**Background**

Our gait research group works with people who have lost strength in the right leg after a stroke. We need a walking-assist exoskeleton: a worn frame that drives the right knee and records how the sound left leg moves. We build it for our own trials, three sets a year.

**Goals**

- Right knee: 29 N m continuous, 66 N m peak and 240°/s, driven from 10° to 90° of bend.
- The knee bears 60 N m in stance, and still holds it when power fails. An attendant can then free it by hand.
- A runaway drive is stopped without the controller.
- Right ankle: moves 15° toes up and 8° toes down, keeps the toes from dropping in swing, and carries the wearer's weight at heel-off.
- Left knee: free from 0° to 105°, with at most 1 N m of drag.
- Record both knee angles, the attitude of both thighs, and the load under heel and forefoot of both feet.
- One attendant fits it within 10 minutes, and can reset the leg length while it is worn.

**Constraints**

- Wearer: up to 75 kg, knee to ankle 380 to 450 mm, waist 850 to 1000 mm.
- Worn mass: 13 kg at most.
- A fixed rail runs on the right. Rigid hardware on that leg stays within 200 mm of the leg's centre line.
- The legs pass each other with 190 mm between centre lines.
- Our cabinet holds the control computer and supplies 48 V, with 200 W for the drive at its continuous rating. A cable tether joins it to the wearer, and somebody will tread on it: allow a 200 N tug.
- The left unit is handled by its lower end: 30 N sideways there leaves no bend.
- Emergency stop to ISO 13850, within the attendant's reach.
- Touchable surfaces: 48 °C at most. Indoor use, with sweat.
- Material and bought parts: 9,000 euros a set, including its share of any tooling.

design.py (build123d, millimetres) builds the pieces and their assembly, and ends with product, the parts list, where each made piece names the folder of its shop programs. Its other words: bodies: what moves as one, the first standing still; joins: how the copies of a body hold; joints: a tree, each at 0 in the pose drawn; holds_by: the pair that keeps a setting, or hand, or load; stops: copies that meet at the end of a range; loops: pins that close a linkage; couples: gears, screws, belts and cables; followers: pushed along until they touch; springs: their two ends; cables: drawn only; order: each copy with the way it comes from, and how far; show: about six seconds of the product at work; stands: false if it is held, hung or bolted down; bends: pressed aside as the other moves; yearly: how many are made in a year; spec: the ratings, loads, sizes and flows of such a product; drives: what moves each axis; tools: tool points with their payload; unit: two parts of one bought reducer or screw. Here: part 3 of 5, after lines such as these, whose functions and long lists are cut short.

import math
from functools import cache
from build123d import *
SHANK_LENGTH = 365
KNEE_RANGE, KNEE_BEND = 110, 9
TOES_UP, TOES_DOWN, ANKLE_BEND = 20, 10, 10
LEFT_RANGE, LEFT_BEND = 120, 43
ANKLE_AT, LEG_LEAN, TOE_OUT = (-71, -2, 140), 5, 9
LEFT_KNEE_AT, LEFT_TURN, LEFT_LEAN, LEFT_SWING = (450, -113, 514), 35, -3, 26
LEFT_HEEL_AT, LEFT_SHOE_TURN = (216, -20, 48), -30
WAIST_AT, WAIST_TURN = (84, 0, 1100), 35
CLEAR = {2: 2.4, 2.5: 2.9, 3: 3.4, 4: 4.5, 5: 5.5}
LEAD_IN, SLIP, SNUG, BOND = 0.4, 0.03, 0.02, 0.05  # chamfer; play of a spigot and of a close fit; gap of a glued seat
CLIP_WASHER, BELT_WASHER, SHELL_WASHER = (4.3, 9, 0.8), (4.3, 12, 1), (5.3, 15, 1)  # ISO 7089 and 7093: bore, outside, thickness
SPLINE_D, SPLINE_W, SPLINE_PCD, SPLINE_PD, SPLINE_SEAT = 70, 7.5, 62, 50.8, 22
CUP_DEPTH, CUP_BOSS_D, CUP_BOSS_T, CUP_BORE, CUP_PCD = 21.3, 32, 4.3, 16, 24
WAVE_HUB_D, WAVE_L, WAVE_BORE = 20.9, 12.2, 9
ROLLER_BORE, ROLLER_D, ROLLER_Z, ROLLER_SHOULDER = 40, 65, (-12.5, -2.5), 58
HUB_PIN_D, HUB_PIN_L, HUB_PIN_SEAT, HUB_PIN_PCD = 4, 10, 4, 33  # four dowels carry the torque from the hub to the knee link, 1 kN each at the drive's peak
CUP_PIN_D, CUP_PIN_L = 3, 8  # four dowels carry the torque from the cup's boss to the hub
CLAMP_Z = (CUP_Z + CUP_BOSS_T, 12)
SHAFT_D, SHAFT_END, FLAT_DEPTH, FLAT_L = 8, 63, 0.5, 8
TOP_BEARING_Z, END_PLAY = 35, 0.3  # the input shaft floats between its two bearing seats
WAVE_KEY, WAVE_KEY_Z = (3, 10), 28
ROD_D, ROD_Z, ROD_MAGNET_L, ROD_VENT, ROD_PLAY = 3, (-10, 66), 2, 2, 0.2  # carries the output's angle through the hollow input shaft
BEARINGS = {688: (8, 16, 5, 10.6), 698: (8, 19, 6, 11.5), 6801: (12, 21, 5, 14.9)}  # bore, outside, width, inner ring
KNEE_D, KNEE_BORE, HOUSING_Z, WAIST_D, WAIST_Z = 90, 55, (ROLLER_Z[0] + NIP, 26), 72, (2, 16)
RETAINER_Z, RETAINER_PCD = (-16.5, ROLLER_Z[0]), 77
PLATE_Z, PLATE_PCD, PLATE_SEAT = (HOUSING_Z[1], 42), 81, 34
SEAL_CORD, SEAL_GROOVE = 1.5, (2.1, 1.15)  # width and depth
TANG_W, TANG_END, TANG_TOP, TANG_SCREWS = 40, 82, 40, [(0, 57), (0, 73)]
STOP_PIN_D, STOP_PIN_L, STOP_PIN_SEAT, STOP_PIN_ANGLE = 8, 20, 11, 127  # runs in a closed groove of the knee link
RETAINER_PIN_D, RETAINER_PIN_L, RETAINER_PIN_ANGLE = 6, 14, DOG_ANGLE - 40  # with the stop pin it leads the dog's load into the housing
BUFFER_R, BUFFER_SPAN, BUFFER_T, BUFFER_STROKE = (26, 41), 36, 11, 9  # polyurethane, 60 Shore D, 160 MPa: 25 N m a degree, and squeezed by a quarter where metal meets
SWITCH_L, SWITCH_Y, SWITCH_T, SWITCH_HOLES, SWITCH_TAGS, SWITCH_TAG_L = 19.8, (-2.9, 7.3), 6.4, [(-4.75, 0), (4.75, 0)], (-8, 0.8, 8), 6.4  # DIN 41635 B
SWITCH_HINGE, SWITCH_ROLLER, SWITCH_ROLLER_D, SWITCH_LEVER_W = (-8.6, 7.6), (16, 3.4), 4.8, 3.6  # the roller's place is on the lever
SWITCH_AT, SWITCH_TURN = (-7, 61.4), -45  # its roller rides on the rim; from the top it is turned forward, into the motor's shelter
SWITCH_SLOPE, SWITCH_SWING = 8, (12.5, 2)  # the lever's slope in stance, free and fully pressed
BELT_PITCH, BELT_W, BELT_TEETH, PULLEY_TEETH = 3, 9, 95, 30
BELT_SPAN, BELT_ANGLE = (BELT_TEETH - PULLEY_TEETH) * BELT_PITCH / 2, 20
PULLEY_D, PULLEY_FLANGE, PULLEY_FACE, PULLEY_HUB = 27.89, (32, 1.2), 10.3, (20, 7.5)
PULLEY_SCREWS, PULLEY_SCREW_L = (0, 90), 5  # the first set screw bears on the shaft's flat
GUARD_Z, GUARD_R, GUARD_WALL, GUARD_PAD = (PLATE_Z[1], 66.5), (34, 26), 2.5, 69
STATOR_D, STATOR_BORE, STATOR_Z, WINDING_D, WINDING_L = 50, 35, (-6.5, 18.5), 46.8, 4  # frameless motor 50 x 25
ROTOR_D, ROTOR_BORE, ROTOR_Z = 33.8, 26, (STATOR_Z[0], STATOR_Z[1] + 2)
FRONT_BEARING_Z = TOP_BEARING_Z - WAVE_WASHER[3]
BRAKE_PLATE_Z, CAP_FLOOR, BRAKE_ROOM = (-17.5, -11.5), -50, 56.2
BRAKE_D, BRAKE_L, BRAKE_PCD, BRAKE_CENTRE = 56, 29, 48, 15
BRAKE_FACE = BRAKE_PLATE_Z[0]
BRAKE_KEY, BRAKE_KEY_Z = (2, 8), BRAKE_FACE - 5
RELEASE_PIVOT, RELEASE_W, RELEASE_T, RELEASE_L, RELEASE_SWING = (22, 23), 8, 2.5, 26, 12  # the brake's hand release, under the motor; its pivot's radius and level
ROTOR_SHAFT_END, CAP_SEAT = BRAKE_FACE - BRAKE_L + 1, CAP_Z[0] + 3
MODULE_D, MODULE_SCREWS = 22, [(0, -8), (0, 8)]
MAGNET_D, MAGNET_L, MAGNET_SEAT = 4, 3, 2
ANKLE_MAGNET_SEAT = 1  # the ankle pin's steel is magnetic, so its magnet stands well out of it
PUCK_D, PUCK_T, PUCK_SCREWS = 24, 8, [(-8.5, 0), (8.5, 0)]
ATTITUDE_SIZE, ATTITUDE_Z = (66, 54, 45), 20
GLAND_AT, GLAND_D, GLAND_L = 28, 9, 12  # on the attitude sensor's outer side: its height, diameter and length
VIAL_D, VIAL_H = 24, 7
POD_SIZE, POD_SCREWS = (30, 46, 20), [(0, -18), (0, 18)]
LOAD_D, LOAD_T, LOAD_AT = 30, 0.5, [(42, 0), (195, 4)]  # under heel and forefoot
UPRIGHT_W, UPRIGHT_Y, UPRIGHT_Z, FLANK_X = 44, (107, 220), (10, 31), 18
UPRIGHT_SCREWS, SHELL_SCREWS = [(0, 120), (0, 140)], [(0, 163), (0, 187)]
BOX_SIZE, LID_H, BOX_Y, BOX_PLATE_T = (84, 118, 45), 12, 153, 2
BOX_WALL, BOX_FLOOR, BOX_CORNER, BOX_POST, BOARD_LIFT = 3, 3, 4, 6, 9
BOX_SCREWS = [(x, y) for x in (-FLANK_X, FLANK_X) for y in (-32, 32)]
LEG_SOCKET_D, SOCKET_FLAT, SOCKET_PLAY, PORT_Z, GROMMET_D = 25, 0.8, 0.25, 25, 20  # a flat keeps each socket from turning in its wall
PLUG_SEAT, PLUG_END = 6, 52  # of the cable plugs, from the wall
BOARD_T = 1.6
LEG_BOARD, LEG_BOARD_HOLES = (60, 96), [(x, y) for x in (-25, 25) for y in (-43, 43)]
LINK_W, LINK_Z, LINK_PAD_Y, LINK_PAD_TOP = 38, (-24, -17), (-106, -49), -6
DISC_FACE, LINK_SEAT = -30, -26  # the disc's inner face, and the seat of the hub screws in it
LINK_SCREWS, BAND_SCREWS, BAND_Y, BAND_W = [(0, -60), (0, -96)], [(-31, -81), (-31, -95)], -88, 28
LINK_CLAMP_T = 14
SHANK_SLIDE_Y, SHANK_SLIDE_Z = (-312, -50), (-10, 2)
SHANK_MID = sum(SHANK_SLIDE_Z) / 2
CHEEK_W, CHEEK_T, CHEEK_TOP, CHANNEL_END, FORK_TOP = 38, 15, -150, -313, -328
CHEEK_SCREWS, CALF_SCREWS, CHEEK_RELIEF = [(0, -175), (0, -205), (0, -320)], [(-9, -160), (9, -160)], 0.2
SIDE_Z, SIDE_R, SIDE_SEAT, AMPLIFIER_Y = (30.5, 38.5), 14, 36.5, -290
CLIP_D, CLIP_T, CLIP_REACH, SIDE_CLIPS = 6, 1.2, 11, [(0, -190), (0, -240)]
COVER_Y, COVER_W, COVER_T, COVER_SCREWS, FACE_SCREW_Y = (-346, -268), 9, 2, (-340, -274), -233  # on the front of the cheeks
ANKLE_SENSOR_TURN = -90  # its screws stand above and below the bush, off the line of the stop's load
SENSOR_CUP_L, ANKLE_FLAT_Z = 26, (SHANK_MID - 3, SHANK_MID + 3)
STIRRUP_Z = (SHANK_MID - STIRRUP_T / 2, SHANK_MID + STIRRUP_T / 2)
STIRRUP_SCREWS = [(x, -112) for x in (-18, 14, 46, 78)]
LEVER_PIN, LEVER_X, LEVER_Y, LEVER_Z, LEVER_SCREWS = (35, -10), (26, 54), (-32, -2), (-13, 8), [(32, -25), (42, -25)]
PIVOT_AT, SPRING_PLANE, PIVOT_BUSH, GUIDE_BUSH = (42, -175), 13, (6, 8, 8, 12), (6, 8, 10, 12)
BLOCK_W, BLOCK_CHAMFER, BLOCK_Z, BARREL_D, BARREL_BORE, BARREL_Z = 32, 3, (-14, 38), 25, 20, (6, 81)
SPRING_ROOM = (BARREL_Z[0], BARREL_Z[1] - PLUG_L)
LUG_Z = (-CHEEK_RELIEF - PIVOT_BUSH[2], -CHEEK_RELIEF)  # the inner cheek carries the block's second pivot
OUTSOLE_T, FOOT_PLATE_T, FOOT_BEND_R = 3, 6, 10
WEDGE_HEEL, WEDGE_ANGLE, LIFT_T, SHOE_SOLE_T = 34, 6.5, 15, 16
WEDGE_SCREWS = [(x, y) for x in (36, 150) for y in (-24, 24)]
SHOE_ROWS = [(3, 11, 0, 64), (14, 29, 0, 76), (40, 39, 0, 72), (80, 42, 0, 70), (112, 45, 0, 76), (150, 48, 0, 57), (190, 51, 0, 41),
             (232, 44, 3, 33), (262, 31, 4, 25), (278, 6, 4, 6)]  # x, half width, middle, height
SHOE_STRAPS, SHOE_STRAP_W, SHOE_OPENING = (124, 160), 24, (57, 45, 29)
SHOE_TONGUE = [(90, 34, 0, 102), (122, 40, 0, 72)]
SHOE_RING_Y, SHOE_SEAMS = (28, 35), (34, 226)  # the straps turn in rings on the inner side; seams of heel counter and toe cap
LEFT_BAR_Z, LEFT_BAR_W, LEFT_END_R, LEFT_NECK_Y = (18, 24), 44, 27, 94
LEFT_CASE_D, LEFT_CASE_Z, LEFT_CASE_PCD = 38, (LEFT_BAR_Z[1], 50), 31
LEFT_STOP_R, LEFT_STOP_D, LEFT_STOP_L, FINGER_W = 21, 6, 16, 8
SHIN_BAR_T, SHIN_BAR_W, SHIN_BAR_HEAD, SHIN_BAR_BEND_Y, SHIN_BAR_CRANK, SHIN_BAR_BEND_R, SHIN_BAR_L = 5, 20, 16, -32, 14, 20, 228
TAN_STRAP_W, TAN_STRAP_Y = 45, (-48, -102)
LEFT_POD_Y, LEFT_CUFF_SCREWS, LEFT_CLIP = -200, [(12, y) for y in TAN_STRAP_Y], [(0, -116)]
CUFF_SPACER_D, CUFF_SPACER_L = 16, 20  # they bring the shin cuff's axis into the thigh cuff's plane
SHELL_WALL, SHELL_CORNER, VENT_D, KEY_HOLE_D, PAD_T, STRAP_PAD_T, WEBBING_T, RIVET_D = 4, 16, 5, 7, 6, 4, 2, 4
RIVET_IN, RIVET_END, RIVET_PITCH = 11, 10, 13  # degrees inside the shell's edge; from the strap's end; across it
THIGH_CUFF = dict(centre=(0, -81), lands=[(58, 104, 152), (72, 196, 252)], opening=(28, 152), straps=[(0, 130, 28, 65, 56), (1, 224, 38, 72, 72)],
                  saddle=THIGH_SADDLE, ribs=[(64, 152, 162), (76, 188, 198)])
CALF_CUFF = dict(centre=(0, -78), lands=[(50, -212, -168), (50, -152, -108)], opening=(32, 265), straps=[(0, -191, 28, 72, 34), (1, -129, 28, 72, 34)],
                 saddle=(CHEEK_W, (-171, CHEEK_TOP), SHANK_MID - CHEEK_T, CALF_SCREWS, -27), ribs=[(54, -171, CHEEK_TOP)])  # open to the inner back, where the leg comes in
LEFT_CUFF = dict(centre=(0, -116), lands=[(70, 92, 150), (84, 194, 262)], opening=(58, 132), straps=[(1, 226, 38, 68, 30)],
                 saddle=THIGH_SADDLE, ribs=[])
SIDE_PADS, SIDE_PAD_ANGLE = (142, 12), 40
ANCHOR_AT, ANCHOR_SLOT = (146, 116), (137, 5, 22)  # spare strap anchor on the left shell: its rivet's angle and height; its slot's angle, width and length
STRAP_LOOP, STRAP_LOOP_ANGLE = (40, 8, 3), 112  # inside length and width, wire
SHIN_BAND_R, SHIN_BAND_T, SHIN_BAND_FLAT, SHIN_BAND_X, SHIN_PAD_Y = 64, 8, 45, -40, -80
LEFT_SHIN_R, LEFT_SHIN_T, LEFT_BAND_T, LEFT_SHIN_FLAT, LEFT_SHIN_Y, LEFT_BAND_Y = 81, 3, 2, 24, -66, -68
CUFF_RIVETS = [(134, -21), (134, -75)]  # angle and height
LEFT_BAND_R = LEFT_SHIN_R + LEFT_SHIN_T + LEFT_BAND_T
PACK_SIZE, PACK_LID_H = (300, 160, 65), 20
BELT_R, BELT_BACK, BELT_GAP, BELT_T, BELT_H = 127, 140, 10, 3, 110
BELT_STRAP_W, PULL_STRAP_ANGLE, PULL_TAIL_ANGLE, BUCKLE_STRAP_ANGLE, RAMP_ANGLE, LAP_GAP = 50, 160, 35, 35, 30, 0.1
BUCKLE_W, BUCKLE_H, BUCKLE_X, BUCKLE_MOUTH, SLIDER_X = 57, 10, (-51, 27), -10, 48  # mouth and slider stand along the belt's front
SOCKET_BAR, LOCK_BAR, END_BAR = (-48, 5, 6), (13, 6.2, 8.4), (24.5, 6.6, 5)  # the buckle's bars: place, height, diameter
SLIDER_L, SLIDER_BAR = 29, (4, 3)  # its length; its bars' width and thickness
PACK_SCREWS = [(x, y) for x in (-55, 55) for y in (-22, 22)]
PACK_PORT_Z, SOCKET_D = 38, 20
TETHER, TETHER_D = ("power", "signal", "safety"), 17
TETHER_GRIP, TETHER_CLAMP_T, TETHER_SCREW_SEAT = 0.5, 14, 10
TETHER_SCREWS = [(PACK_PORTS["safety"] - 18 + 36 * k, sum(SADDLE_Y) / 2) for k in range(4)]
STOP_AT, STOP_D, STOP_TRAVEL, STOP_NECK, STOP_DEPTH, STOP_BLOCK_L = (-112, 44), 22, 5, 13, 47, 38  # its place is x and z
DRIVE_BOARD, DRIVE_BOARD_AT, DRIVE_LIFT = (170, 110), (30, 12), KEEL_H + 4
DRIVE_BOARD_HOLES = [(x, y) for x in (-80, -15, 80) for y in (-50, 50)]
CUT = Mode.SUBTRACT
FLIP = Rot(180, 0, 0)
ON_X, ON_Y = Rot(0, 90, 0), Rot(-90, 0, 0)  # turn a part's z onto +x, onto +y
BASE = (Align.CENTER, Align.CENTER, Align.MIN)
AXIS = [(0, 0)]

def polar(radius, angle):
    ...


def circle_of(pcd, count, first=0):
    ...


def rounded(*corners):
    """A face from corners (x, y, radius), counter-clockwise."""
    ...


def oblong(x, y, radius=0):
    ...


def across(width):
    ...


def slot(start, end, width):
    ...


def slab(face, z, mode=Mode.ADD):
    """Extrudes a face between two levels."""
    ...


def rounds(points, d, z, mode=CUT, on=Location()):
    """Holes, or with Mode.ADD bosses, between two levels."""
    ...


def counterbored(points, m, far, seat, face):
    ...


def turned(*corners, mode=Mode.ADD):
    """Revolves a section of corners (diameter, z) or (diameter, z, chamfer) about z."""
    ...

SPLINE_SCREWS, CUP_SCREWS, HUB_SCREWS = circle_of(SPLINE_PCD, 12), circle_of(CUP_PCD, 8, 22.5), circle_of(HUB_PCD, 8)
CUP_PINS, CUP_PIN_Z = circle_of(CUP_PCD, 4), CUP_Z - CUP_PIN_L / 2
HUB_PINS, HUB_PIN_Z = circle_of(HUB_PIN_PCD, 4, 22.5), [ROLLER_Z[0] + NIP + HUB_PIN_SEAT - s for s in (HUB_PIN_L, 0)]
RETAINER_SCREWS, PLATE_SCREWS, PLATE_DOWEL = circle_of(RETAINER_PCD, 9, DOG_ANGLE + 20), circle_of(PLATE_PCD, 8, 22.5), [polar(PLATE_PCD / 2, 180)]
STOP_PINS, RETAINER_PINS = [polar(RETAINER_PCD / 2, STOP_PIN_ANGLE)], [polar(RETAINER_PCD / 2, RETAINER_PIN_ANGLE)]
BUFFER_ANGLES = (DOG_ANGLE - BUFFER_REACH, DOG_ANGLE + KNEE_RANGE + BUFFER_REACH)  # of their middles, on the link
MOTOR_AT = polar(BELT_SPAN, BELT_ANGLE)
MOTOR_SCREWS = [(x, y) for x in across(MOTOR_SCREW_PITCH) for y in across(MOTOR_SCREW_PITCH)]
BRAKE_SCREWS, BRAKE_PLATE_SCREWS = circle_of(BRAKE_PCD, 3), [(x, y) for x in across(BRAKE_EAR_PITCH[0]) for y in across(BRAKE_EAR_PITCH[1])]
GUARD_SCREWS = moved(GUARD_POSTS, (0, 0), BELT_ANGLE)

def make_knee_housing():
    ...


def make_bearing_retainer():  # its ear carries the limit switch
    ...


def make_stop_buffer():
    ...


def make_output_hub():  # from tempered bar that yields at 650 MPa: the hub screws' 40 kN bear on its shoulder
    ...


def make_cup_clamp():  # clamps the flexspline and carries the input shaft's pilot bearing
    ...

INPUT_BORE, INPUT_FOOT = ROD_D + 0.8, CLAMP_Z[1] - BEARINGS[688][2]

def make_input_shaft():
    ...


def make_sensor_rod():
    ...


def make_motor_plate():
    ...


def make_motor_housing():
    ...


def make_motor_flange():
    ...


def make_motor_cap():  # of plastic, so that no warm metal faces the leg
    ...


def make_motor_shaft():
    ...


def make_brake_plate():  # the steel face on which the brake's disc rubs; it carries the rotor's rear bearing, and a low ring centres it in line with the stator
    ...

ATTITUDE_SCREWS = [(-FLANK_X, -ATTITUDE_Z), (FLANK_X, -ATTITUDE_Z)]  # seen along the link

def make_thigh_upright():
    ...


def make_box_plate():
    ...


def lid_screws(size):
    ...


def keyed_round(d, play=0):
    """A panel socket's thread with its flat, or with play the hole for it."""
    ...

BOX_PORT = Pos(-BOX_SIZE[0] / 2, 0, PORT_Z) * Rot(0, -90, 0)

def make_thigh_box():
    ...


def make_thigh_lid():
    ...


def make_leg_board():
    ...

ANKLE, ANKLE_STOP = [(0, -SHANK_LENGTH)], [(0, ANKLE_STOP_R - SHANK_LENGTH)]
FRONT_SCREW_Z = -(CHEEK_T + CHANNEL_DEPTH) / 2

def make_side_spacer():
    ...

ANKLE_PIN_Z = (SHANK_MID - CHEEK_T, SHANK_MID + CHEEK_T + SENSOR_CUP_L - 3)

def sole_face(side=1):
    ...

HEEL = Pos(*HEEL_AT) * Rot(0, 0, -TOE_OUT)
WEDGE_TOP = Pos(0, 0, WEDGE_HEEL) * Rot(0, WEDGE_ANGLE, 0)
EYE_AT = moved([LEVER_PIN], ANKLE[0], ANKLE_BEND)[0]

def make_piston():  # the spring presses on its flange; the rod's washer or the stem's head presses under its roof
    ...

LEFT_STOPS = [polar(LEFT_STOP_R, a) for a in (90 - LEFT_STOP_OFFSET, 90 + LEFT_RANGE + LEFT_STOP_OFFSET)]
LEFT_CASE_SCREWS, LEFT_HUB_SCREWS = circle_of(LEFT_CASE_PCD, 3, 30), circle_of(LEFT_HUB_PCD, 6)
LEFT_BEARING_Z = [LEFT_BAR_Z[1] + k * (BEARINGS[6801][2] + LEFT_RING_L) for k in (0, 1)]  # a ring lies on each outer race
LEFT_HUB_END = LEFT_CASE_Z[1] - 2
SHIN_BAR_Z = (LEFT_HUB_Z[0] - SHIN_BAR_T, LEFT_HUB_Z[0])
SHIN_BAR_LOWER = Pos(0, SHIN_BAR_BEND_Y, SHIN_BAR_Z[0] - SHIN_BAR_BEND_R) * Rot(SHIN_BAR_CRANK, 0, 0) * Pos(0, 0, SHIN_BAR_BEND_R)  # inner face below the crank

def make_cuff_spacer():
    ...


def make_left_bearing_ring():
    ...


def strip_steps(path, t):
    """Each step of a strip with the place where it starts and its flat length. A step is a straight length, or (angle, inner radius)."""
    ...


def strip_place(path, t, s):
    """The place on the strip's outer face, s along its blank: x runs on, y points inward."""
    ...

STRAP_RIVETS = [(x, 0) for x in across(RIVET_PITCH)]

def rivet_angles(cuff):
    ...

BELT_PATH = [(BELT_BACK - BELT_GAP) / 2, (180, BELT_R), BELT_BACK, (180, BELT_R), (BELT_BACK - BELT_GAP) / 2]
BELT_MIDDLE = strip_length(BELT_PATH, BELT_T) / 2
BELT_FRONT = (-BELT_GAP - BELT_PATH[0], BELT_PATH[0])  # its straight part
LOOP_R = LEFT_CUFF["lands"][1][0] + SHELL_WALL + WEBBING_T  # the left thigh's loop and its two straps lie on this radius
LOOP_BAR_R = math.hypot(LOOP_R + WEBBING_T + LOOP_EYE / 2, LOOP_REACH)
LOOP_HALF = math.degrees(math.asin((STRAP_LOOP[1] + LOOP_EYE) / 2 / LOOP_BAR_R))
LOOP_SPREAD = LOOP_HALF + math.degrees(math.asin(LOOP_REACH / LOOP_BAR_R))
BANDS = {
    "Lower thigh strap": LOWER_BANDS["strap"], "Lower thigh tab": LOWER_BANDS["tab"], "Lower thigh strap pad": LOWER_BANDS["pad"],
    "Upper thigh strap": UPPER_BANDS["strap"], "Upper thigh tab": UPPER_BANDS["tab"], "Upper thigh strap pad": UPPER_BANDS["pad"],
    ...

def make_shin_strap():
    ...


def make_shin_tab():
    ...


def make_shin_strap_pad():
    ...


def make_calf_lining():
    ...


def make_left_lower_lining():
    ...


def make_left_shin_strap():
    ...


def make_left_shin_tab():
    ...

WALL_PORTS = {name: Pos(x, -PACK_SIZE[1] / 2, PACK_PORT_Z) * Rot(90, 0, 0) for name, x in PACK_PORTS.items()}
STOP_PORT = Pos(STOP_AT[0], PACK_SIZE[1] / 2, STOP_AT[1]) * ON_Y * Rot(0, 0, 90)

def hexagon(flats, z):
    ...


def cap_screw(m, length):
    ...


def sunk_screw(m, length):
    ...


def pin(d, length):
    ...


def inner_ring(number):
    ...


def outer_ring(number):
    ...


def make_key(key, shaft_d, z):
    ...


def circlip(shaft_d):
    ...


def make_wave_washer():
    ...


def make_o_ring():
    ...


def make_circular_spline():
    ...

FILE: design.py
def make_flexspline():
    d, low = SPLINE_PD - 0.4, -CUP_DEPTH
    with BuildPart() as cup:
        turned((CUP_BORE, low), (CUP_BOSS_D, low), (CUP_BOSS_D, low + 0.3), (d - 0.6, low + 0.3, 2.1), (d - 0.6, -0.6), (d, 0), (d, SPLINE_W), (d - 1.8, SPLINE_W),
               (d - 1.8, low + 0.9, 1.8), (CUP_BOSS_D, low + 0.9), (CUP_BOSS_D, low + CUP_BOSS_T), (CUP_BORE, low + CUP_BOSS_T))
        rounds(CUP_SCREWS, 3.5, (low, low + CUP_BOSS_T))
        rounds(CUP_PINS, CUP_PIN_D + SNUG, (low, low + CUP_BOSS_T))
    return cup.part


def make_wave_generator():
    race, top = 0.82 * SPLINE_PD, SPLINE_W - 0.3
    with BuildPart() as plug:
        turned((WAVE_BORE, 0), (0.95 * SPLINE_PD, 0), (0.95 * SPLINE_PD, top), (race + 2.8, top), (race + 2.8, SPLINE_W / 2), (race - 2.8, SPLINE_W / 2), (race - 2.8, top),
               (WAVE_HUB_D, top), (WAVE_HUB_D, WAVE_L), (WAVE_BORE, WAVE_L))
        with Locations(*[(x, y, SPLINE_W / 2) for x, y in circle_of(race, 23)]):
            Sphere(1.8)
        slab(oblong((0, WAVE_BORE / 2 + 1.4), across(WAVE_KEY[0])), (0, WAVE_L), CUT)
    return plug.part


def roller_ring(outer):
    pitch, reach, width = 52, 2.7, ROLLER_Z[1] - ROLLER_Z[0]
    face, mid = pitch + (0.5 if outer else -0.5), width / 2
    ridge = [(face, mid + reach), (face + 2 * reach, mid), (face, mid - reach)] if outer else [(face, mid + reach), (pitch, mid + reach), (pitch + 2 * reach, mid), (pitch, mid - reach), (face, mid - reach)]
    d = ROLLER_D if outer else ROLLER_BORE
    with BuildPart() as ring:
        turned((face, 0), (d, 0, 0.5), (d, width, 0.5), (face, width), *ridge)
    return ring.part


def make_stator():
    length = STATOR_Z[1] - STATOR_Z[0]
    with BuildPart() as stack:
        turned((STATOR_BORE, 0), (STATOR_D, 0), (STATOR_D, length), (STATOR_BORE, length))
        with PolarLocations(STATOR_BORE / 2, 18):
            Box(2.4, 1.2, length, align=BASE, mode=CUT)  # slot mouths between the teeth
    return stack.part


def make_end_winding():
    with BuildPart() as coils:
        turned((STATOR_BORE + 2.6, 0), (WINDING_D, 0), (WINDING_D, WINDING_L, 1.2), (STATOR_BORE + 2.6, WINDING_L, 1.2))
        with Locations((0, 0, WINDING_L)), PolarLocations((WINDING_D + STATOR_BORE) / 4, 18):
            Box(8, 0.8, 1.5 * WINDING_L, mode=CUT)  # between the coils
    return coils.part


def make_hall_board():
    with BuildPart() as board:
        turned((STATOR_BORE + 0.8, 0), (WINDING_D, 0), (WINDING_D, 1.2), (STATOR_BORE + 0.8, 1.2))
        split(bisect_by=Plane.XZ, keep=Keep.TOP)
        with PolarLocations(STATOR_BORE / 2 + 0.7, 3, 258, 36):
            Box(1, 2.8, WINDING_L - 0.4, align=(Align.CENTER, Align.CENTER, Align.MAX))
    return board.part


def make_rotor():
    length = ROTOR_Z[1] - ROTOR_Z[0]
    with BuildPart() as rotor:
        turned((ROTOR_BORE, 0), (ROTOR_D, 0), (ROTOR_D, length), (ROTOR_BORE, length))
        with PolarLocations(ROTOR_D / 2, 20):
            Box(4, 0.5, length, align=BASE, mode=CUT)  # between the magnets
    return rotor.part


BRAKE_HOLES = [(x, -y) for x, y in BRAKE_SCREWS]
RELEASE = Pos(0, *RELEASE_PIVOT) * ON_X  # in the brake's frame


def release_face(play=0):
    """The hand release seen along its pivot; y runs out along the lever."""
    return (Face(Wire.make_circle(RELEASE_T + play)) + oblong(across(RELEASE_T), (0, RELEASE_L), 1)).face()


def make_brake_body():
    """Three sleeves, armature and coil body, drawn released; the mounting face is z = 0."""
    with BuildPart() as body:
        rounds(BRAKE_HOLES, 5.5, (0, BRAKE_L), Mode.ADD)
        turned((0, 5.15), (BRAKE_D - 1, 5.15), (BRAKE_D - 1, 8.15), (BRAKE_D, 8.15), (BRAKE_D, BRAKE_L, 0.5), (0, BRAKE_L))
        rounds(AXIS, BRAKE_CENTRE, (0, BRAKE_L))
        rounds(AXIS, 34.5, (BRAKE_L - 0.8, BRAKE_L))
        rounds(BRAKE_HOLES, 3.2, (0, BRAKE_L))
        for swing in (0, -RELEASE_SWING):
            extrude(RELEASE * Rot(0, 0, swing) * release_face(BOND), amount=RELEASE_W / 2 + BOND, both=True, mode=CUT)
    return body.part


def make_brake_release():
    with BuildPart() as lever:
        slab(release_face(), across(RELEASE_W))
    return lever.part


def make_brake_disc():
    low = 0.05
    with BuildPart() as disc:
        turned((SHAFT_D, low + 0.5), (32, low + 0.5), (32, low), (40.5, low), (40.5, low + 5), (14, low + 5), (14, low + 10), (SHAFT_D, low + 10))
        slab(oblong((0, SHAFT_D / 2 + 1), across(BRAKE_KEY[0])), (low, low + 10), CUT)
    return disc.part


def make_limit_switch():
    foot = SWITCH_Y[0]
    with BuildPart() as case:
        slab(oblong(across(SWITCH_L), SWITCH_Y, 0.4), across(SWITCH_T))
        rounds(SWITCH_HOLES, CLEAR[2], across(SWITCH_T))
        rounds([SWITCH_HINGE], 1.3, across(SWITCH_LEVER_W + 0.2))
        for x in SWITCH_TAGS:  # common, open and closed contact
            slab(oblong((x - 0.25, x + 0.25), (foot - SWITCH_TAG_L, foot)), across(3.2))
    return case.part


def make_switch_lever():  # its hinge is the origin
    (reach, rise), width = SWITCH_ROLLER, across(SWITCH_LEVER_W)
    with BuildPart() as lever:
        rounds(AXIS, 1.2, width, Mode.ADD)
        slab(oblong((0, reach + 1), across(0.3)), width)
        slab(oblong((reach - 1, reach + 1), (0, rise)), width)
        rounds([SWITCH_ROLLER], SWITCH_ROLLER_D, width, Mode.ADD)
    return lever.part


def make_encoder_module():
    with BuildPart() as module:
        Cylinder(MODULE_D / 2, BOARD_T, align=BASE)
        Box(5, 5, BOARD_T + 1, align=BASE)
        rounds(MODULE_SCREWS, CLEAR[2], (0, BOARD_T))
    return module.part


@cache
def make_pulley():
    (flange, rim), (hub, hub_l) = PULLEY_FLANGE, PULLEY_HUB
    teeth = (hub_l + rim, hub_l + rim + PULLEY_FACE)
    with BuildPart() as pulley:
        rounds(AXIS, PULLEY_D, teeth, Mode.ADD)
        groove = rounded((PULLEY_D / 2 - 1.28, -0.92, 0.88), (PULLEY_D / 2 + 0.3, -1, 0), (PULLEY_D / 2 + 0.3, 1, 0), (PULLEY_D / 2 - 1.28, 0.92, 0.88))
        extrude([Pos(0, 0, teeth[0]) * Rot(0, 0, 360 * k / PULLEY_TEETH) * groove for k in range(PULLEY_TEETH)], amount=PULLEY_FACE, dir=(0, 0, 1), mode=CUT)
        rounds(AXIS, flange, (hub_l, teeth[0]), Mode.ADD)
        rounds(AXIS, flange, (teeth[1], teeth[1] + rim), Mode.ADD)
        rounds(AXIS, hub, (0, hub_l), Mode.ADD)
        rounds(AXIS, SHAFT_D, (0, teeth[1] + rim))
        for turn in PULLEY_SCREWS:
            rounds([(-hub_l / 2, 0)], 4, (0, hub), on=Rot(0, 0, turn) * ON_X)
    return pulley.part

def make_timing_belt():
    r = PULLEY_TEETH * BELT_PITCH / math.tau
    tooth = [(-1.1, 0.38), (-0.88, 0.93), (-0.65, 1.33), (-0.35, 1.53), (0.35, 1.53), (0.65, 1.33), (0.88, 0.93), (1.1, 0.38)]  # along, and inside the pitch line

    def spot(s, depth):
        back, s = divmod(s, BELT_SPAN + math.pi * r)
        turn = max(s - BELT_SPAN, 0) / r
        x, y = min(s, BELT_SPAN) + (r - depth) * math.sin(turn), (r - depth) * math.cos(turn)
        return (BELT_SPAN - x, -y) if back % 2 else (x, y)

    inside = Wire.make_polygon([spot((k + 0.5) * BELT_PITCH + u, depth) for k in range(BELT_TEETH) for u, depth in tooth])
    with BuildPart() as belt:
        slab(Face(slot((0, 0), (BELT_SPAN, 0), 2 * r + 1.6).outer_wire(), [inside]), across(BELT_W))
    return belt.part


@cache
def make_angle_sensor():
    with BuildPart() as puck:
        turned((0, 0), (PUCK_D, 0), (PUCK_D, PUCK_T, 0.6), (0, PUCK_T))
        rounds(PUCK_SCREWS, CLEAR[3], (0, PUCK_T))
    return puck.part


GLAND = Pos(0, -ATTITUDE_SIZE[2] / 2, GLAND_AT) * Rot(90, 0, 0)


@cache
def make_attitude_sensor():
    """It stands on z = 0, which is the top of the upright."""
    length, height, width = ATTITUDE_SIZE
    with BuildPart() as case:
        slab(oblong(across(length), across(width), 2), (0, height))
        chamfer(case.edges().group_by(Axis.Z)[-1], 0.8)
        counterbored([(x, 0) for x, _ in ATTITUDE_SCREWS], 4, 0, height - 4, height)
        with BuildSketch(Plane(GLAND)):
            RegularPolygon(GLAND_D / 2 + 1.5, 6, major_radius=False)
        extrude(amount=3)
        rounds(AXIS, GLAND_D, (0, GLAND_L), Mode.ADD, GLAND)
        rounds(AXIS, 3, (0, GLAND_L), on=GLAND)
    return case.part


@cache
def make_level_vial():
    with BuildPart() as vial:
        Cylinder(VIAL_D / 2, VIAL_H, align=BASE)
        fillet(vial.edges().group_by(Axis.Z)[-1], 2.5)
    return vial.part


@cache
def make_pod():
    with BuildPart() as case:
        slab(oblong(across(POD_SIZE[0]), across(POD_SIZE[1]), 3), (0, POD_SIZE[2]))
        chamfer(case.edges().group_by(Axis.Z)[-1], 1)
        rounds(POD_SCREWS, CLEAR[3], (0, POD_SIZE[2]))
    return case.part


@cache
def panel_socket(thread, poles):
    """The flange's seat is z = 0, and the thread points to -z."""
    with BuildPart() as body:
        hexagon(thread + 6, (0, 4))
        slab(keyed_round(thread), (-9, 0))
        turned((0, 4), (thread + 2, 4), (thread + 2, 16, 1), (thread - 4, 16), (thread - 4, PLUG_SEAT), (0, PLUG_SEAT))
        rounds(circle_of(thread - 11, poles), 1 if poles > 4 else 2, (PLUG_SEAT, 14), Mode.ADD)
        slab(oblong((thread / 2 - 3, thread / 2 - 1), across(2)), (PLUG_SEAT, 15))  # key
    return body.part


@cache
def lock_nut(thread):
    with BuildPart() as nut:
        hexagon(thread + 5, (0, 4))
        Hole(thread / 2)
    return nut.part


@cache
def make_grommet():
    with BuildPart() as ring:
        turned((17, -BOX_WALL - 4), (GROMMET_D - 1, -BOX_WALL - 4), (GROMMET_D + 0.8, -BOX_WALL), (GROMMET_D - 0.1, -BOX_WALL), (GROMMET_D - 0.1, 0), (24, 0), (24, 1.5, 0.5), (17, 1.5, 0.5))
        for turn in (0, 90):  # slits free the four fingers
            slab(oblong(across(2 * GROMMET_D), across(1.5)).moved(Rot(0, 0, turn)), (-BOX_WALL - 4, -0.5), CUT)
    return ring.part


@cache
def make_cable_clip():
    """The screw stands at the origin, and the leads run along y beside it."""
    r = CLIP_D / 2 + CLIP_T
    loop = Location((-CLIP_REACH, 0, r)) * ON_Y
    with BuildPart() as clip:
        slab(rounded((-CLIP_REACH, -5, 0), (5, -5, 4), (5, 5, 4), (-CLIP_REACH, 5, 0)), (0, 2 * CLIP_T))
        rounds(AXIS, 2 * r, (-5, 5), Mode.ADD, loop)
        rounds(AXIS, CLIP_D, (-5, 5), on=loop)
        rounds(AXIS, 4.4, (0, 2 * CLIP_T))
    return clip.part


def make_stop_button():
    with BuildPart() as button:
        turned((0, -STOP_NECK), (STOP_D, -STOP_NECK), (STOP_D, 0), (29.5, 0), (29.5, 11, 1), (18.3, 11), (18.3, 10 - STOP_TRAVEL), (0, 10 - STOP_TRAVEL))
    return button.part


def make_stop_contacts():
    with BuildPart() as blocks:
        slab(oblong(across(29.5), across(29.5), 2), (-STOP_NECK - 6, -STOP_NECK))
        for x in across(10):
            slab(oblong((x - 4.85, x + 4.85), across(STOP_BLOCK_L)), (-STOP_DEPTH, -STOP_NECK - 6))
    return blocks.part


def make_stop_button_head():
    with BuildPart() as head:
        turned((0, 10), (18, 10), (18, 20), (40, 20, 1), (40, 39), (0, 39))
        fillet(head.edges().group_by(Axis.Z)[-1], 8)
    return head.part


@cache
def cable_plug(thread, tail):
    """Its coupling ring screws onto the socket's nose."""
    length = PLUG_END - PLUG_SEAT
    with BuildPart() as body:
        turned((thread + 2, 0), (thread + 8, 0, 1), (thread + 8, 14, 1), (thread + 4, 14), (thread + 4, 34), (tail, length), (0, length), (0, 10), (thread + 2, 10))
    return body.part


def strap_bar(x, height, d):
    rounds([(x, -height)], d, across(BUCKLE_W - 2), Mode.ADD, ON_Y)


def make_buckle():
    """The socket of the side-release buckle; its mouth is x = 0."""
    x, _, d = SOCKET_BAR
    with BuildPart() as socket_half:
        slab(oblong((BUCKLE_X[0], 0), across(BUCKLE_W), 2), (0, BUCKLE_H))
        chamfer(socket_half.edges().group_by(Axis.Z)[-1], 1)
        for room in (oblong((-38, 0), across(BUCKLE_W - 9)), oblong((-34, -9), across(BUCKLE_W))):
            slab(room, (1.8, BUCKLE_H - 1.8), CUT)
        rounds([(-22, y) for y in across(BUCKLE_W + 10)], 28, (0, BUCKLE_H))  # bays where fingers reach the prongs
        slab(oblong((BUCKLE_X[0], x + d), across(BELT_STRAP_W + 1)), (0, BUCKLE_H), CUT)
        strap_bar(*SOCKET_BAR)
    return socket_half.part


def make_buckle_plug():
    edge = BUCKLE_W / 2
    prong = Face(Wire.make_polygon([(1, edge - 9), (1, edge - 4.7), (-9.2, edge - 4.7), (-10.5, edge - 1), (-23, edge - 2), (-36, edge - 13), (-36, edge - 17), (-23, edge - 9)]))
    with BuildPart() as plug_half:
        slab(oblong((0, BUCKLE_X[1]), across(BUCKLE_W), 2), (0, BUCKLE_H))
        chamfer(plug_half.edges().group_by(Axis.Z)[-1], 1)
        for face in (prong, prong.mirror(Plane.XZ), oblong((-30, 1), across(7))):
            slab(face, (2, BUCKLE_H - 2))
        slab(oblong((6, BUCKLE_X[1]), across(BELT_STRAP_W + 1)), (0, BUCKLE_H), CUT)
        strap_bar(*LOCK_BAR)
        strap_bar(*END_BAR)
    return plug_half.part


def make_strap_slider():
    (width, t), room = SLIDER_BAR, 2 * WEBBING_T + LAP_GAP
    with BuildPart() as slider:
        slab(oblong(across(SLIDER_L), across(BUCKLE_W), 3), (0, room + t))
        slab(oblong(across(SLIDER_L), across(BELT_STRAP_W + 1)), (0, room), CUT)
        slab(oblong(across(SLIDER_L - 2 * width), across(BELT_STRAP_W + 1)), (0, room + t), CUT)
        slab(oblong(across(width), across(BUCKLE_W)), (0, t))
    return slider.part


def make_strap_loop():
    length, width, wire = STRAP_LOOP
    with BuildPart() as loop:
        path = oblong(across(width + wire), across(length + wire), wire).outer_wire()
        sweep(Face(Wire.make_circle(wire / 2, Plane(path @ 0, z_dir=path % 0))), path)
    return loop.part


def shoe_last(rows, grow, side):
    """A loft through arches over the sole; rows are (x, half width, middle, height)."""
    arches = []
    for x, half, middle, height in rows:
        angles = [math.pi * k / 10 for k in range(11)]
        points = [(x, side * middle + (half + grow) * math.copysign(abs(math.cos(a)) ** 0.8, math.cos(a)), (height + grow + 2) * abs(math.sin(a)) ** 0.8 - 2) for a in angles]
        arches.append(Wire([Edge.make_spline(points, parameters=list(range(11))), Edge.make_line(points[-1], points[0])]))
    return Solid.make_loft(arches)


def shoe_row(x):
    a, b = next((a, b) for a, b in zip(SHOE_ROWS, SHOE_ROWS[1:]) if a[0] <= x <= b[0])
    return [u + (v - u) * (x - a[0]) / (b[0] - a[0]) for u, v in zip(a, b)]


def shoe_upper(side):
    with BuildPart() as upper:
        add(shoe_last([shoe_row(SHOE_ROWS[0][0] + (SHOE_ROWS[-1][0] - SHOE_ROWS[0][0]) * (1 - math.cos(math.pi * k / 14)) / 2) for k in range(15)], 0, side))
        for x in SHOE_STRAPS:
            add(shoe_last([shoe_row(x), shoe_row(x + SHOE_STRAP_W)], 3.5, side).split(Plane.XY.offset(16)))
            ring = shoe_last([shoe_row(x - 3), shoe_row(x + SHOE_STRAP_W + 3)], 5.5, side)
            for y, way in zip(SHOE_RING_Y, (side, -side)):
                ring = ring.split(Plane((0, side * y, 0), z_dir=(0, way, 0)))
            add(ring)
        for x in SHOE_SEAMS:
            add(shoe_last([shoe_row(x), shoe_row(x + 2)], 1.5, side))
        split(bisect_by=Plane.XY, keep=Keep.TOP)
        add(shoe_last([shoe_row(x) for x in range(14, 265, 25)], -4, side), mode=CUT)
        with BuildSketch():
            with Locations((SHOE_OPENING[0], 0)):
                Ellipse(*SHOE_OPENING[1:])
        extrude(amount=100, mode=CUT)
        add((shoe_last(SHOE_TONGUE, 0, side) - shoe_last(SHOE_TONGUE, -6, side)).split(Plane.XY.offset(56)))
    return upper.part


def shoe_sole(side):
    with BuildPart() as sole:
        slab(sole_face(side), (0, SHOE_SOLE_T))
        chamfer(sole.edges().group_by(Axis.Z)[-1], 1)
    return sole.part


# ======== Where the links stand
SIDEWAYS = Rot(0, 0, -90) * Rot(90, 0, 0)
FOOT = Pos(*ANKLE_AT) * Rot(0, LEG_LEAN, 0) * SIDEWAYS
SHANK = FOOT * Rot(0, 0, -ANKLE_BEND) * Pos(0, SHANK_LENGTH)
THIGH = SHANK * Rot(0, 0, KNEE_BEND)
MOTOR = THIGH * Pos(*MOTOR_AT)
BRAKE_PLACE = MOTOR * Pos(0, 0, BRAKE_FACE) * FLIP
INPUT = THIGH * Rot(0, 0, BELT_ANGLE)
SWITCH = THIGH * Rot(0, 0, SWITCH_TURN) * Pos(*SWITCH_AT, RETAINER_Z[0] - SWITCH_T / 2) * FLIP
SWITCH_LEVER = SWITCH * Pos(*SWITCH_HINGE) * Rot(0, 0, SWITCH_SLOPE)
ROTOR = MOTOR * Rot(0, 0, BELT_ANGLE + 180 / PULLEY_TEETH)
BARREL = SHANK * Location(Plane((*PIVOT_AT, SPRING_PLANE), x_dir=(0, 0, 1), z_dir=Vector(*PIVOT_AT) - Vector(*EYE_AT)))
TREAD = Pos(*ANKLE_AT[:2]) * Rot(0, 0, -90)
WEDGE = TREAD * HEEL * Pos(0, 0, OUTSOLE_T + FOOT_PLATE_T)
RIGHT_SHOE = WEDGE * WEDGE_TOP
LEFT_THIGH = Pos(*LEFT_KNEE_AT) * Rot(0, 0, LEFT_TURN) * Rot(0, LEFT_LEAN, 0) * Rot(0, 0, 180) * SIDEWAYS * Rot(0, 0, -LEFT_SWING)
LEFT_SHANK = LEFT_THIGH * Rot(0, 0, LEFT_BEND)
LEFT_SHIN = LEFT_SHANK * SHIN_BAR_LOWER
LEFT_LIFT = Pos(*LEFT_HEEL_AT) * Rot(0, 0, LEFT_SHOE_TURN)
LEFT_SHOE = LEFT_LIFT * Pos(0, 0, LIFT_T)
PACK = Pos(*WAIST_AT) * Rot(0, 0, WAIST_TURN + 180) * Rot(90, 0, 0)
DRIVE = PACK * Pos(*DRIVE_BOARD_AT, DRIVE_LIFT)
THIGHS = [THIGH, LEFT_THIGH]
BOXES = [link * Pos(0, BOX_Y, UPRIGHT_Z[1] + BOX_PLATE_T) * Rot(0, 0, turn) for link, turn in zip(THIGHS, (0, 180))]  # the conduit leaves at the back
LEG_BOARDS = [link * Pos(0, BOX_Y, UPRIGHT_Z[1] + BOX_PLATE_T + BOARD_LIFT) for link in THIGHS]
ATTITUDES = [link * Pos(0, UPRIGHT_Y[1], ATTITUDE_Z) * ON_Y for link in THIGHS]
PUCKS = [THIGH * Pos(0, 0, GUARD_PAD), SHANK * Pos(*ANKLE[0], SHANK_MID + CHEEK_T + SENSOR_CUP_L) * Rot(0, 0, ANKLE_SENSOR_TURN), LEFT_THIGH * Pos(0, 0, LEFT_CASE_Z[1])]
COVER = SHANK * Pos(CHEEK_W / 2, 0, SHANK_MID - FRONT_SCREW_Z) * ON_X
AMPLIFIER, LEFT_POD = SHANK * Pos(0, AMPLIFIER_Y, SIDE_Z[1]), LEFT_SHIN * Pos(0, LEFT_POD_Y, SHIN_BAR_T)
BOX_PORTS = [box * BOX_PORT for box in BOXES]
PACK_PORT = {name: PACK * place for name, place in WALL_PORTS.items()}
RIGHT_PORTS, LEFT_PORTS = [BOX_PORTS[0], PACK_PORT["right"]], [BOX_PORTS[1], PACK_PORT["left"]]
STOP_BUTTON = PACK * STOP_PORT


def limb(link, centre):
    """A cuff's axis: z up the limb, x toward the frame."""
    return link * Location(Plane((centre[0], 0, centre[1]), x_dir=(0, 0, 1), z_dir=(0, 1, 0)))


THIGH_LIMB, CALF_LIMB, LEFT_LIMB = limb(THIGH, THIGH_CUFF["centre"]), limb(SHANK, CALF_CUFF["centre"]), limb(LEFT_THIGH, LEFT_CUFF["centre"])
SHIN_LIMB = limb(SHANK, (SHIN_BAND_X + SHIN_BAND_FLAT, LINK_Z[0] - SHIN_BAND_T - SHIN_BAND_R))
LEFT_SHIN_LIMB = limb(LEFT_SHIN, (0, -CUFF_SPACER_L - 2 * WEBBING_T - LEFT_BAND_R))
CUFFS = [(THIGH_LIMB, THIGH_CUFF, 1), (CALF_LIMB, CALF_CUFF, 1), (LEFT_LIMB, LEFT_CUFF, -1)]  # -1: mirrored


def wrapped(axis, radius, angle, height, way=1):
    """The place of a band whose outer face starts at that radius and angle, and runs on (1) or back (-1) round the limb."""
    return axis * Rot(0, 0, angle) * Pos(radius, 0, height) * Rot(0, 0, 90) * Rot(0, 90 - 90 * way, 0)


def strap_places(kind, cuff_number, k):
    axis, cuff, hand = CUFFS[cuff_number]
    land, height, *_ = cuff["straps"][k]
    r, (outer, inner) = cuff["lands"][land][0] + SHELL_WALL, rivet_angles(cuff)
    overhang = lambda radius: math.degrees(RIVET_END / (radius - WEBBING_T / 2))
    return {"strap": wrapped(axis, r + WEBBING_T, hand * (outer - overhang(r + WEBBING_T)), height, hand),
            "tab": wrapped(axis, r + 2 * WEBBING_T, hand * (inner + overhang(r + 2 * WEBBING_T)), height, -hand),
            "pad": wrapped(axis, r, hand * (cuff["opening"][0] + 3), height, hand),
            "strap rivet": axis * Rot(0, 0, hand * outer) * Pos(r + WEBBING_T, 0, height) * ON_X,
            "tab rivet": axis * Rot(0, 0, hand * inner) * Pos(r + 2 * WEBBING_T, 0, height) * ON_X}[kind]


def lining_place(cuff_number, k, start=None):
    axis, cuff, hand = CUFFS[cuff_number]
    r, low, high = cuff["lands"][k]
    return wrapped(axis, r, hand * (start or cuff["opening"][1] + 8), (low + high) / 2, hand)


def last_bend(name):
    """Where a band's last bend starts."""
    return [place for step, place, _ in strip_steps(BANDS[name]["path"], WEBBING_T) if isinstance(step, tuple)][-1]


STRAPS = [(0, 0), (0, 1), (1, 0), (1, 1), (2, 0)]  # cuff and strap


def on(frame, points, z, turn=Location()):
    return [frame * Pos(x, y, z) * turn for x, y in points]


# Places of the pieces that come several times; a screw's head looks along its place's z.
AT = {
    "Retainer screw": on(THIGH, RETAINER_SCREWS, RETAINER_Z[0], FLIP),
    "Cup pin": on(SHANK, CUP_PINS, CUP_PIN_Z),
    "Hub pin": on(SHANK, HUB_PINS, HUB_PIN_Z[0]),
    "Stop buffer": [SHANK * Rot(0, 0, angle) * Pos(0, 0, LINK_Z[1] - BUFFER_T) for angle in BUFFER_ANGLES],
    "Switch screw": on(SWITCH, SWITCH_HOLES, SWITCH_T / 2),
    "Left stop pin": on(LEFT_THIGH, LEFT_STOPS, LEFT_BAR_Z[1] - LEFT_STOP_L),
    "Hub screw": on(SHANK, HUB_SCREWS, LINK_SEAT, FLIP),
    "Cup screw": on(SHANK, CUP_SCREWS, CLAMP_Z[1]),
    "Spline screw": on(THIGH, SPLINE_SCREWS, SPLINE_SEAT + SPLINE_W),
    "Plate screw": on(THIGH, PLATE_SCREWS, PLATE_SEAT),
    "Motor screw": on(MOTOR, MOTOR_SCREWS, TOP_BEARING_Z),
    "Brake screw": on(MOTOR, BRAKE_SCREWS, BRAKE_FACE - BRAKE_L, FLIP),
    "Brake plate screw": on(MOTOR, BRAKE_PLATE_SCREWS, BRAKE_FACE, FLIP),
    "Cap screw": on(MOTOR, MOTOR_SCREWS, CAP_SEAT, FLIP),
    "Module screw": on(MOTOR, MODULE_SCREWS, CAP_FLOOR + BOARD_T),
    "End winding": [MOTOR * Pos(0, 0, STATOR_Z[1]), MOTOR * Pos(0, 0, STATOR_Z[0]) * FLIP],
    "Bearing 688": [SHANK * Pos(0, 0, INPUT_FOOT), MOTOR * Pos(0, 0, BRAKE_FACE + 1)],
    "Bearing 698": [THIGH * Pos(0, 0, TOP_BEARING_Z), MOTOR * Pos(0, 0, FRONT_BEARING_Z)],
    "Bearing 6801": [LEFT_THIGH * Pos(0, 0, z) for z in LEFT_BEARING_Z],
    "Left bearing ring": [LEFT_THIGH * Pos(0, 0, z + BEARINGS[6801][2]) for z in LEFT_BEARING_Z],
    "Pulley": [shaft * Pos(0, 0, SHAFT_END) * FLIP for shaft in (INPUT, ROTOR)],
    "Pulley set screw": [shaft * Rot(0, 0, -turn) * Pos(tip + PULLEY_SCREW_L, 0, SHAFT_END - PULLEY_HUB[1] / 2) * ON_X
                         for shaft in (INPUT, ROTOR) for turn, tip in zip(PULLEY_SCREWS, (SHAFT_D / 2 - FLAT_DEPTH, (SHAFT_D - SLIP) / 2))],
    "Sensor magnet": [MOTOR * Pos(0, 0, ROTOR_SHAFT_END + MAGNET_SEAT) * FLIP, FOOT * Pos(0, 0, ANKLE_PIN_Z[1] - ANKLE_MAGNET_SEAT), LEFT_SHANK * Pos(0, 0, LEFT_HUB_END - MAGNET_SEAT)],
    "Guard screw": on(THIGH, GUARD_SCREWS, GUARD_Z[1]),
    "Knee sensor screw": on(PUCKS[0], PUCK_SCREWS, PUCK_T),
    "Ankle sensor screw": on(PUCKS[1], PUCK_SCREWS, PUCK_T),
    "Left sensor screw": on(PUCKS[2], PUCK_SCREWS, PUCK_T),
    "Angle sensor": PUCKS,
    "Tang screw": on(THIGH, TANG_SCREWS, TANG_TOP),
    "Upright screw": [p for link in THIGHS for p in on(link, UPRIGHT_SCREWS, UPRIGHT_Z[0], FLIP)],
    "Shell washer": [p for link, (_, cuff, _) in zip((THIGH, SHANK, LEFT_THIGH), CUFFS) for p in on(link, *cuff["saddle"][3:], FLIP)],
    "Band screw": on(SHANK, BAND_SCREWS, LINK_Z[0] - SHIN_BAND_T, FLIP),
    "Strap rivet": [p for strap in STRAPS for p in on(strap_places("strap rivet", *strap), STRAP_RIVETS, 0)],
    "Tab rivet": [p for strap in STRAPS for p in on(strap_places("tab rivet", *strap), STRAP_RIVETS, 0)],
    "Cuff rivet": [LEFT_SHIN_LIMB * Rot(0, 0, -angle) * Pos(LEFT_BAND_R - SLIP, 0, y) * ON_X for angle, y in CUFF_RIVETS],
    "Cuff spacer": on(LEFT_SHIN, LEFT_CUFF_SCREWS, 0, FLIP),
    "Cuff washer": on(LEFT_SHIN, LEFT_CUFF_SCREWS, -CUFF_SPACER_L - 2 * WEBBING_T - LEFT_BAND_T - LEFT_SHIN_T, FLIP),
    "Anchor rivet": [LEFT_LIMB * Rot(0, 0, -ANCHOR_AT[0]) * Pos(LEFT_CUFF["lands"][0][0] + SHELL_WALL + WEBBING_T, 0, ANCHOR_AT[1]) * ON_X],
    "Left lower lining": [lining_place(2, 0, start) for start in SIDE_PADS],
    "Box screw": [p for box in BOXES for p in on(box, BOX_SCREWS, BOX_FLOOR)],
    "Lid insert": [p for box in BOXES for p in on(box, lid_screws(BOX_SIZE), BOX_SIZE[2])] + on(PACK, lid_screws(PACK_SIZE), PACK_SIZE[2]),
    "Lid screw": [p for box in BOXES for p in on(box, lid_screws(BOX_SIZE), BOX_SIZE[2] + 4)] + on(PACK, lid_screws(PACK_SIZE), PACK_SIZE[2] + 4),
    "Board insert": [p for board in LEG_BOARDS for p in on(board, LEG_BOARD_HOLES, 0)] + on(DRIVE, DRIVE_BOARD_HOLES, 0),
    "Board screw": [p for board in LEG_BOARDS for p in on(board, LEG_BOARD_HOLES, BOARD_T)] + on(DRIVE, DRIVE_BOARD_HOLES, BOARD_T),
    "Guard insert": on(PUCKS[0], PUCK_SCREWS, 0),
    "Grommet": [board * Rot(0, 0, turn) * Pos(0, BOX_SIZE[1] / 2, PORT_Z - BOARD_LIFT) * ON_Y for board in LEG_BOARDS for turn in (0, 180)],
    "Leg socket nut": [port * Pos(0, 0, -BOX_WALL) * FLIP for port in (*BOX_PORTS, PACK_PORT["right"], PACK_PORT["left"])],
    "Socket nut": [PACK_PORT[name] * Pos(0, 0, -BOX_WALL) * FLIP for name in TETHER],
    "Tether insert": on(PACK, TETHER_SCREWS, PACK_PORT_Z),
    "Tether screw": on(PACK, TETHER_SCREWS, PACK_PORT_Z + TETHER_SCREW_SEAT),
    "Attitude screw": [p for top in ATTITUDES for p in on(top, [(x, 0) for x, _ in ATTITUDE_SCREWS], ATTITUDE_SIZE[1] - 4)],
    "Link screw": on(SHANK, LINK_SCREWS, SHANK_SLIDE_Z[1] + LINK_CLAMP_T - 6),
    "Cheek screw": on(SHANK, CHEEK_SCREWS, SIDE_SEAT),
    "Side spacer": on(SHANK, CHEEK_SCREWS, SHANK_MID + CHEEK_T),
    "Pod screw": on(AMPLIFIER, POD_SCREWS, POD_SIZE[2]) + on(LEFT_POD, POD_SCREWS, POD_SIZE[2]),
    "Cable clip": on(SHANK, SIDE_CLIPS, SIDE_Z[1]) + on(LEFT_SHIN, LEFT_CLIP, SHIN_BAR_T, Rot(0, 0, 180)),
    "Ankle bush": [SHANK * Pos(*ANKLE[0], SHANK_SLIDE_Z[0]), SHANK * Pos(*ANKLE[0], SHANK_SLIDE_Z[1]) * FLIP],
    "Stirrup screw": on(FOOT, STIRRUP_SCREWS, STIRRUP_Z[0] - FOOT_PLATE_T, FLIP),
    "Lever screw": on(FOOT, LEVER_SCREWS, LEVER_Z[1]),
    "Pivot bush": [SHANK * Pos(*PIVOT_AT, SIDE_Z[0]) * FLIP, SHANK * Pos(*PIVOT_AT, SHANK_MID + LUG_Z[1])],
    "Shoulder screw": [*[BARREL * Rot(0, 0, turn) * Pos(BLOCK_W / 2, 0, 0) * ON_X for turn in (0, 180)], FOOT * Pos(*LEVER_PIN, LEVER_Z[1])],
    "Piston": [BARREL * Pos(0, 0, SPRING_ROOM[0]), BARREL * Pos(0, 0, SPRING_ROOM[1]) * FLIP],
    "Face screw": on(COVER, [(0, y) for y in COVER_SCREWS], COVER_T) + [SHANK * Pos(CHEEK_W / 2, FACE_SCREW_Y, SHANK_MID + FRONT_SCREW_Z) * ON_X],
    "Wedge insert": on(WEDGE, WEDGE_SCREWS, 0, FLIP),
    "Wedge screw": on(WEDGE, WEDGE_SCREWS, -FOOT_PLATE_T, FLIP),
    "Load sensor": on(RIGHT_SHOE, LOAD_AT, 0) + on(LEFT_SHOE, [(x, -y) for x, y in LOAD_AT], -LOAD_T),
    "Left case screw": on(LEFT_THIGH, LEFT_CASE_SCREWS, LEFT_CASE_Z[1]),
    "Left hub screw": on(LEFT_SHANK, LEFT_HUB_SCREWS, SHIN_BAR_Z[0], FLIP),
    "Left shin strap": [wrapped(LEFT_SHIN_LIMB, LEFT_BAND_R + WEBBING_T, 0, y, -1) * Pos(-LEFT_SHIN_FLAT, 0) for y in TAN_STRAP_Y],
    "Left shin tab": [wrapped(LEFT_SHIN_LIMB, LEFT_BAND_R + 2 * WEBBING_T, 0, y) for y in TAN_STRAP_Y],
    "Belt insert": on(PACK, PACK_SCREWS, 0, FLIP),
    "Belt washer": on(PACK, PACK_SCREWS, -BELT_T, FLIP),
    "Belt screw": on(PACK, PACK_SCREWS, -BELT_T - BELT_WASHER[2], FLIP),
}
AT["Shell screw"] = [p * Pos(0, 0, SHELL_WASHER[2]) for p in AT["Shell washer"]]
AT["Cuff screw"] = [p * Pos(0, 0, BELT_WASHER[2]) for p in AT["Cuff washer"]]
SHIN_BAND = wrapped(SHIN_LIMB, SHIN_BAND_R + SHIN_BAND_T, 0, BAND_Y) * Pos(-SHIN_BAND_FLAT, 0)
LEFT_SHIN_BAND, LEFT_SHIN_SHELL = [wrapped(LEFT_SHIN_LIMB, r, 0, y, -1) * Pos(-LEFT_SHIN_FLAT, 0) for r, y in ((LEFT_BAND_R, LEFT_BAND_Y), (LEFT_BAND_R - LEFT_BAND_T, LEFT_SHIN_Y))]
LOOP_HEIGHT = LEFT_CUFF["straps"][0][1]
LOOP = wrapped(LEFT_LIMB, polar(LOOP_BAR_R, LOOP_HALF)[0], -STRAP_LOOP_ANGLE, LOOP_HEIGHT) * Rot(90, 0, 0)

LOOP_STRAP, LEFT_TAB = [wrapped(LEFT_LIMB, LOOP_R, hand * LOOP_SPREAD - STRAP_LOOP_ANGLE, LOOP_HEIGHT, hand) * FLIP * last_bend(name).inverse()
                        for name, hand in (("Left loop strap", -1), ("Left thigh tab", 1))]
WAIST_BELT = PACK * Rot(-90, 0, 0) * strip_place(BELT_PATH, BELT_T, BELT_MIDDLE).inverse()
BUCKLE, SLIDER = [WAIST_BELT * Pos(x, 0) * Rot(90, 0, 0) for x in (BUCKLE_MOUTH, SLIDER_X)]
BUCKLE_STRAP, PULL_STRAP = [WAIST_BELT * start * last_bend(name).inverse()
                            for name, start in (("Buckle strap", Pos(BELT_FRONT[0], 0) * Rot(0, 0, 180)), ("Pull strap", Pos(BELT_FRONT[1], -WEBBING_T)))]

if __name__ == "__main__":
    shin_strap, shin_tab, shin_strap_pad, tan_strap = make_shin_strap(), make_shin_tab(), make_shin_strap_pad(), make_left_shin_strap()
    tan_tab, side_pad, cuff_spacer, stop_buffer = make_left_shin_tab(), make_left_lower_lining(), make_cuff_spacer(), make_stop_buffer()
    calf_lining, side_spacer, piston, bearing_ring = make_calf_lining(), make_side_spacer(), make_piston(), make_left_bearing_ring()
    upright, box_plate, thigh_box, thigh_lid, leg_board = make_thigh_upright(), make_box_plate(), make_thigh_box(), make_thigh_lid(), make_leg_board()
    assembly = Compound(children=[
        THIGH * make_knee_housing(),  # Knee housing-1
        THIGH * make_bearing_retainer(),  # Bearing retainer-1
        *[p * sunk_screw(3, 10) for p in AT["Retainer screw"]],  # Retainer screw
        THIGH * Pos(0, 0, ROLLER_Z[0]) * roller_ring(outer=True),  # Roller bearing outer ring-1
        SHANK * Pos(0, 0, ROLLER_Z[0]) * roller_ring(outer=False),  # Roller bearing inner ring-1
        SHANK * make_output_hub(),  # Output hub-1
        SHANK * Pos(0, 0, ROD_Z[0]) * make_sensor_rod(),  # Sensor rod-1
        SHANK * Pos(0, 0, ROD_Z[1]) * pin(ROD_D, ROD_MAGNET_L),  # Rod magnet-1
        *[p * pin(CUP_PIN_D, CUP_PIN_L) for p in AT["Cup pin"]],  # Cup pin
        *[p * pin(HUB_PIN_D, HUB_PIN_L) for p in AT["Hub pin"]],  # Hub pin
        SHANK * Pos(0, 0, SPLINE_SEAT) * make_flexspline(),  # Flexspline-1
        SHANK * make_cup_clamp(),  # Cup clamp-1
        *[p * cap_screw(3, 20) for p in AT["Cup screw"]],  # Cup screw
        THIGH * Pos(0, 0, SPLINE_SEAT) * make_circular_spline(),  # Circular spline-1
        *[p * cap_screw(3, 16) for p in AT["Spline screw"]],  # Spline screw
        INPUT * Pos(0, 0, SPLINE_SEAT) * make_wave_generator(),  # Wave generator-1
        INPUT * make_input_shaft(),  # Input shaft-1
        INPUT * make_key(WAVE_KEY, WAVE_BORE, WAVE_KEY_Z),  # Input key-1
        INPUT * Pos(0, 0, SPLINE_SEAT - 1) * circlip(WAVE_BORE),  # Input circlip-1
        *[p * inner_ring(688) for p in AT["Bearing 688"]],  # Bearing 688 inner ring
        *[p * outer_ring(688) for p in AT["Bearing 688"]],  # Bearing 688 outer ring
        *[p * inner_ring(698) for p in AT["Bearing 698"]],  # Bearing 698 inner ring
        *[p * outer_ring(698) for p in AT["Bearing 698"]],  # Bearing 698 outer ring
        THIGH * Pos(0, 0, HOUSING_Z[1] - SEAL_GROOVE[1] / 2) * make_o_ring(),  # O-ring-1
        THIGH * make_motor_plate(),  # Motor plate-1
        *[p * cap_screw(3, 16) for p in AT["Plate screw"]],  # Plate screw
        THIGH * Pos(*PLATE_DOWEL[0], WAIST_Z[1] + 2) * pin(4, 16),  # Dowel-1
        THIGH * Pos(*STOP_PINS[0], HOUSING_Z[0] + STOP_PIN_SEAT - STOP_PIN_L) * pin(STOP_PIN_D, STOP_PIN_L),  # Stop pin-1
        THIGH * Pos(*RETAINER_PINS[0], RETAINER_Z[0]) * pin(RETAINER_PIN_D, RETAINER_PIN_L),  # Retainer pin-1
        SWITCH * make_limit_switch(),  # Limit switch-1
        SWITCH_LEVER * make_switch_lever(),  # Limit switch lever-1
        *[p * cap_screw(2, 10) for p in AT["Switch screw"]],  # Switch screw
        MOTOR * make_motor_housing(),  # Motor housing-1
        MOTOR * make_motor_flange(),  # Motor flange-1
        MOTOR * make_motor_cap(),  # Motor cap-1
        MOTOR * Pos(0, 0, STATOR_Z[0]) * make_stator(),  # Stator-1
        *[p * make_end_winding() for p in AT["End winding"]],  # End winding
        MOTOR * Pos(0, 0, STATOR_Z[1] + WINDING_L) * Rot(0, 0, -90) * make_hall_board(),  # Hall board-1
        ROTOR * Pos(0, 0, ROTOR_Z[0]) * make_rotor(),  # Rotor-1
        ROTOR * make_motor_shaft(),  # Motor shaft-1
        ROTOR * make_key(BRAKE_KEY, SHAFT_D, BRAKE_KEY_Z),  # Brake key-1
        MOTOR * Pos(0, 0, FRONT_BEARING_Z + BEARINGS[698][2]) * make_wave_washer(),  # Wave washer-1
        MOTOR * make_brake_plate(),  # Brake plate-1
        *[p * cap_screw(3, 12) for p in AT["Brake plate screw"]],  # Brake plate screw
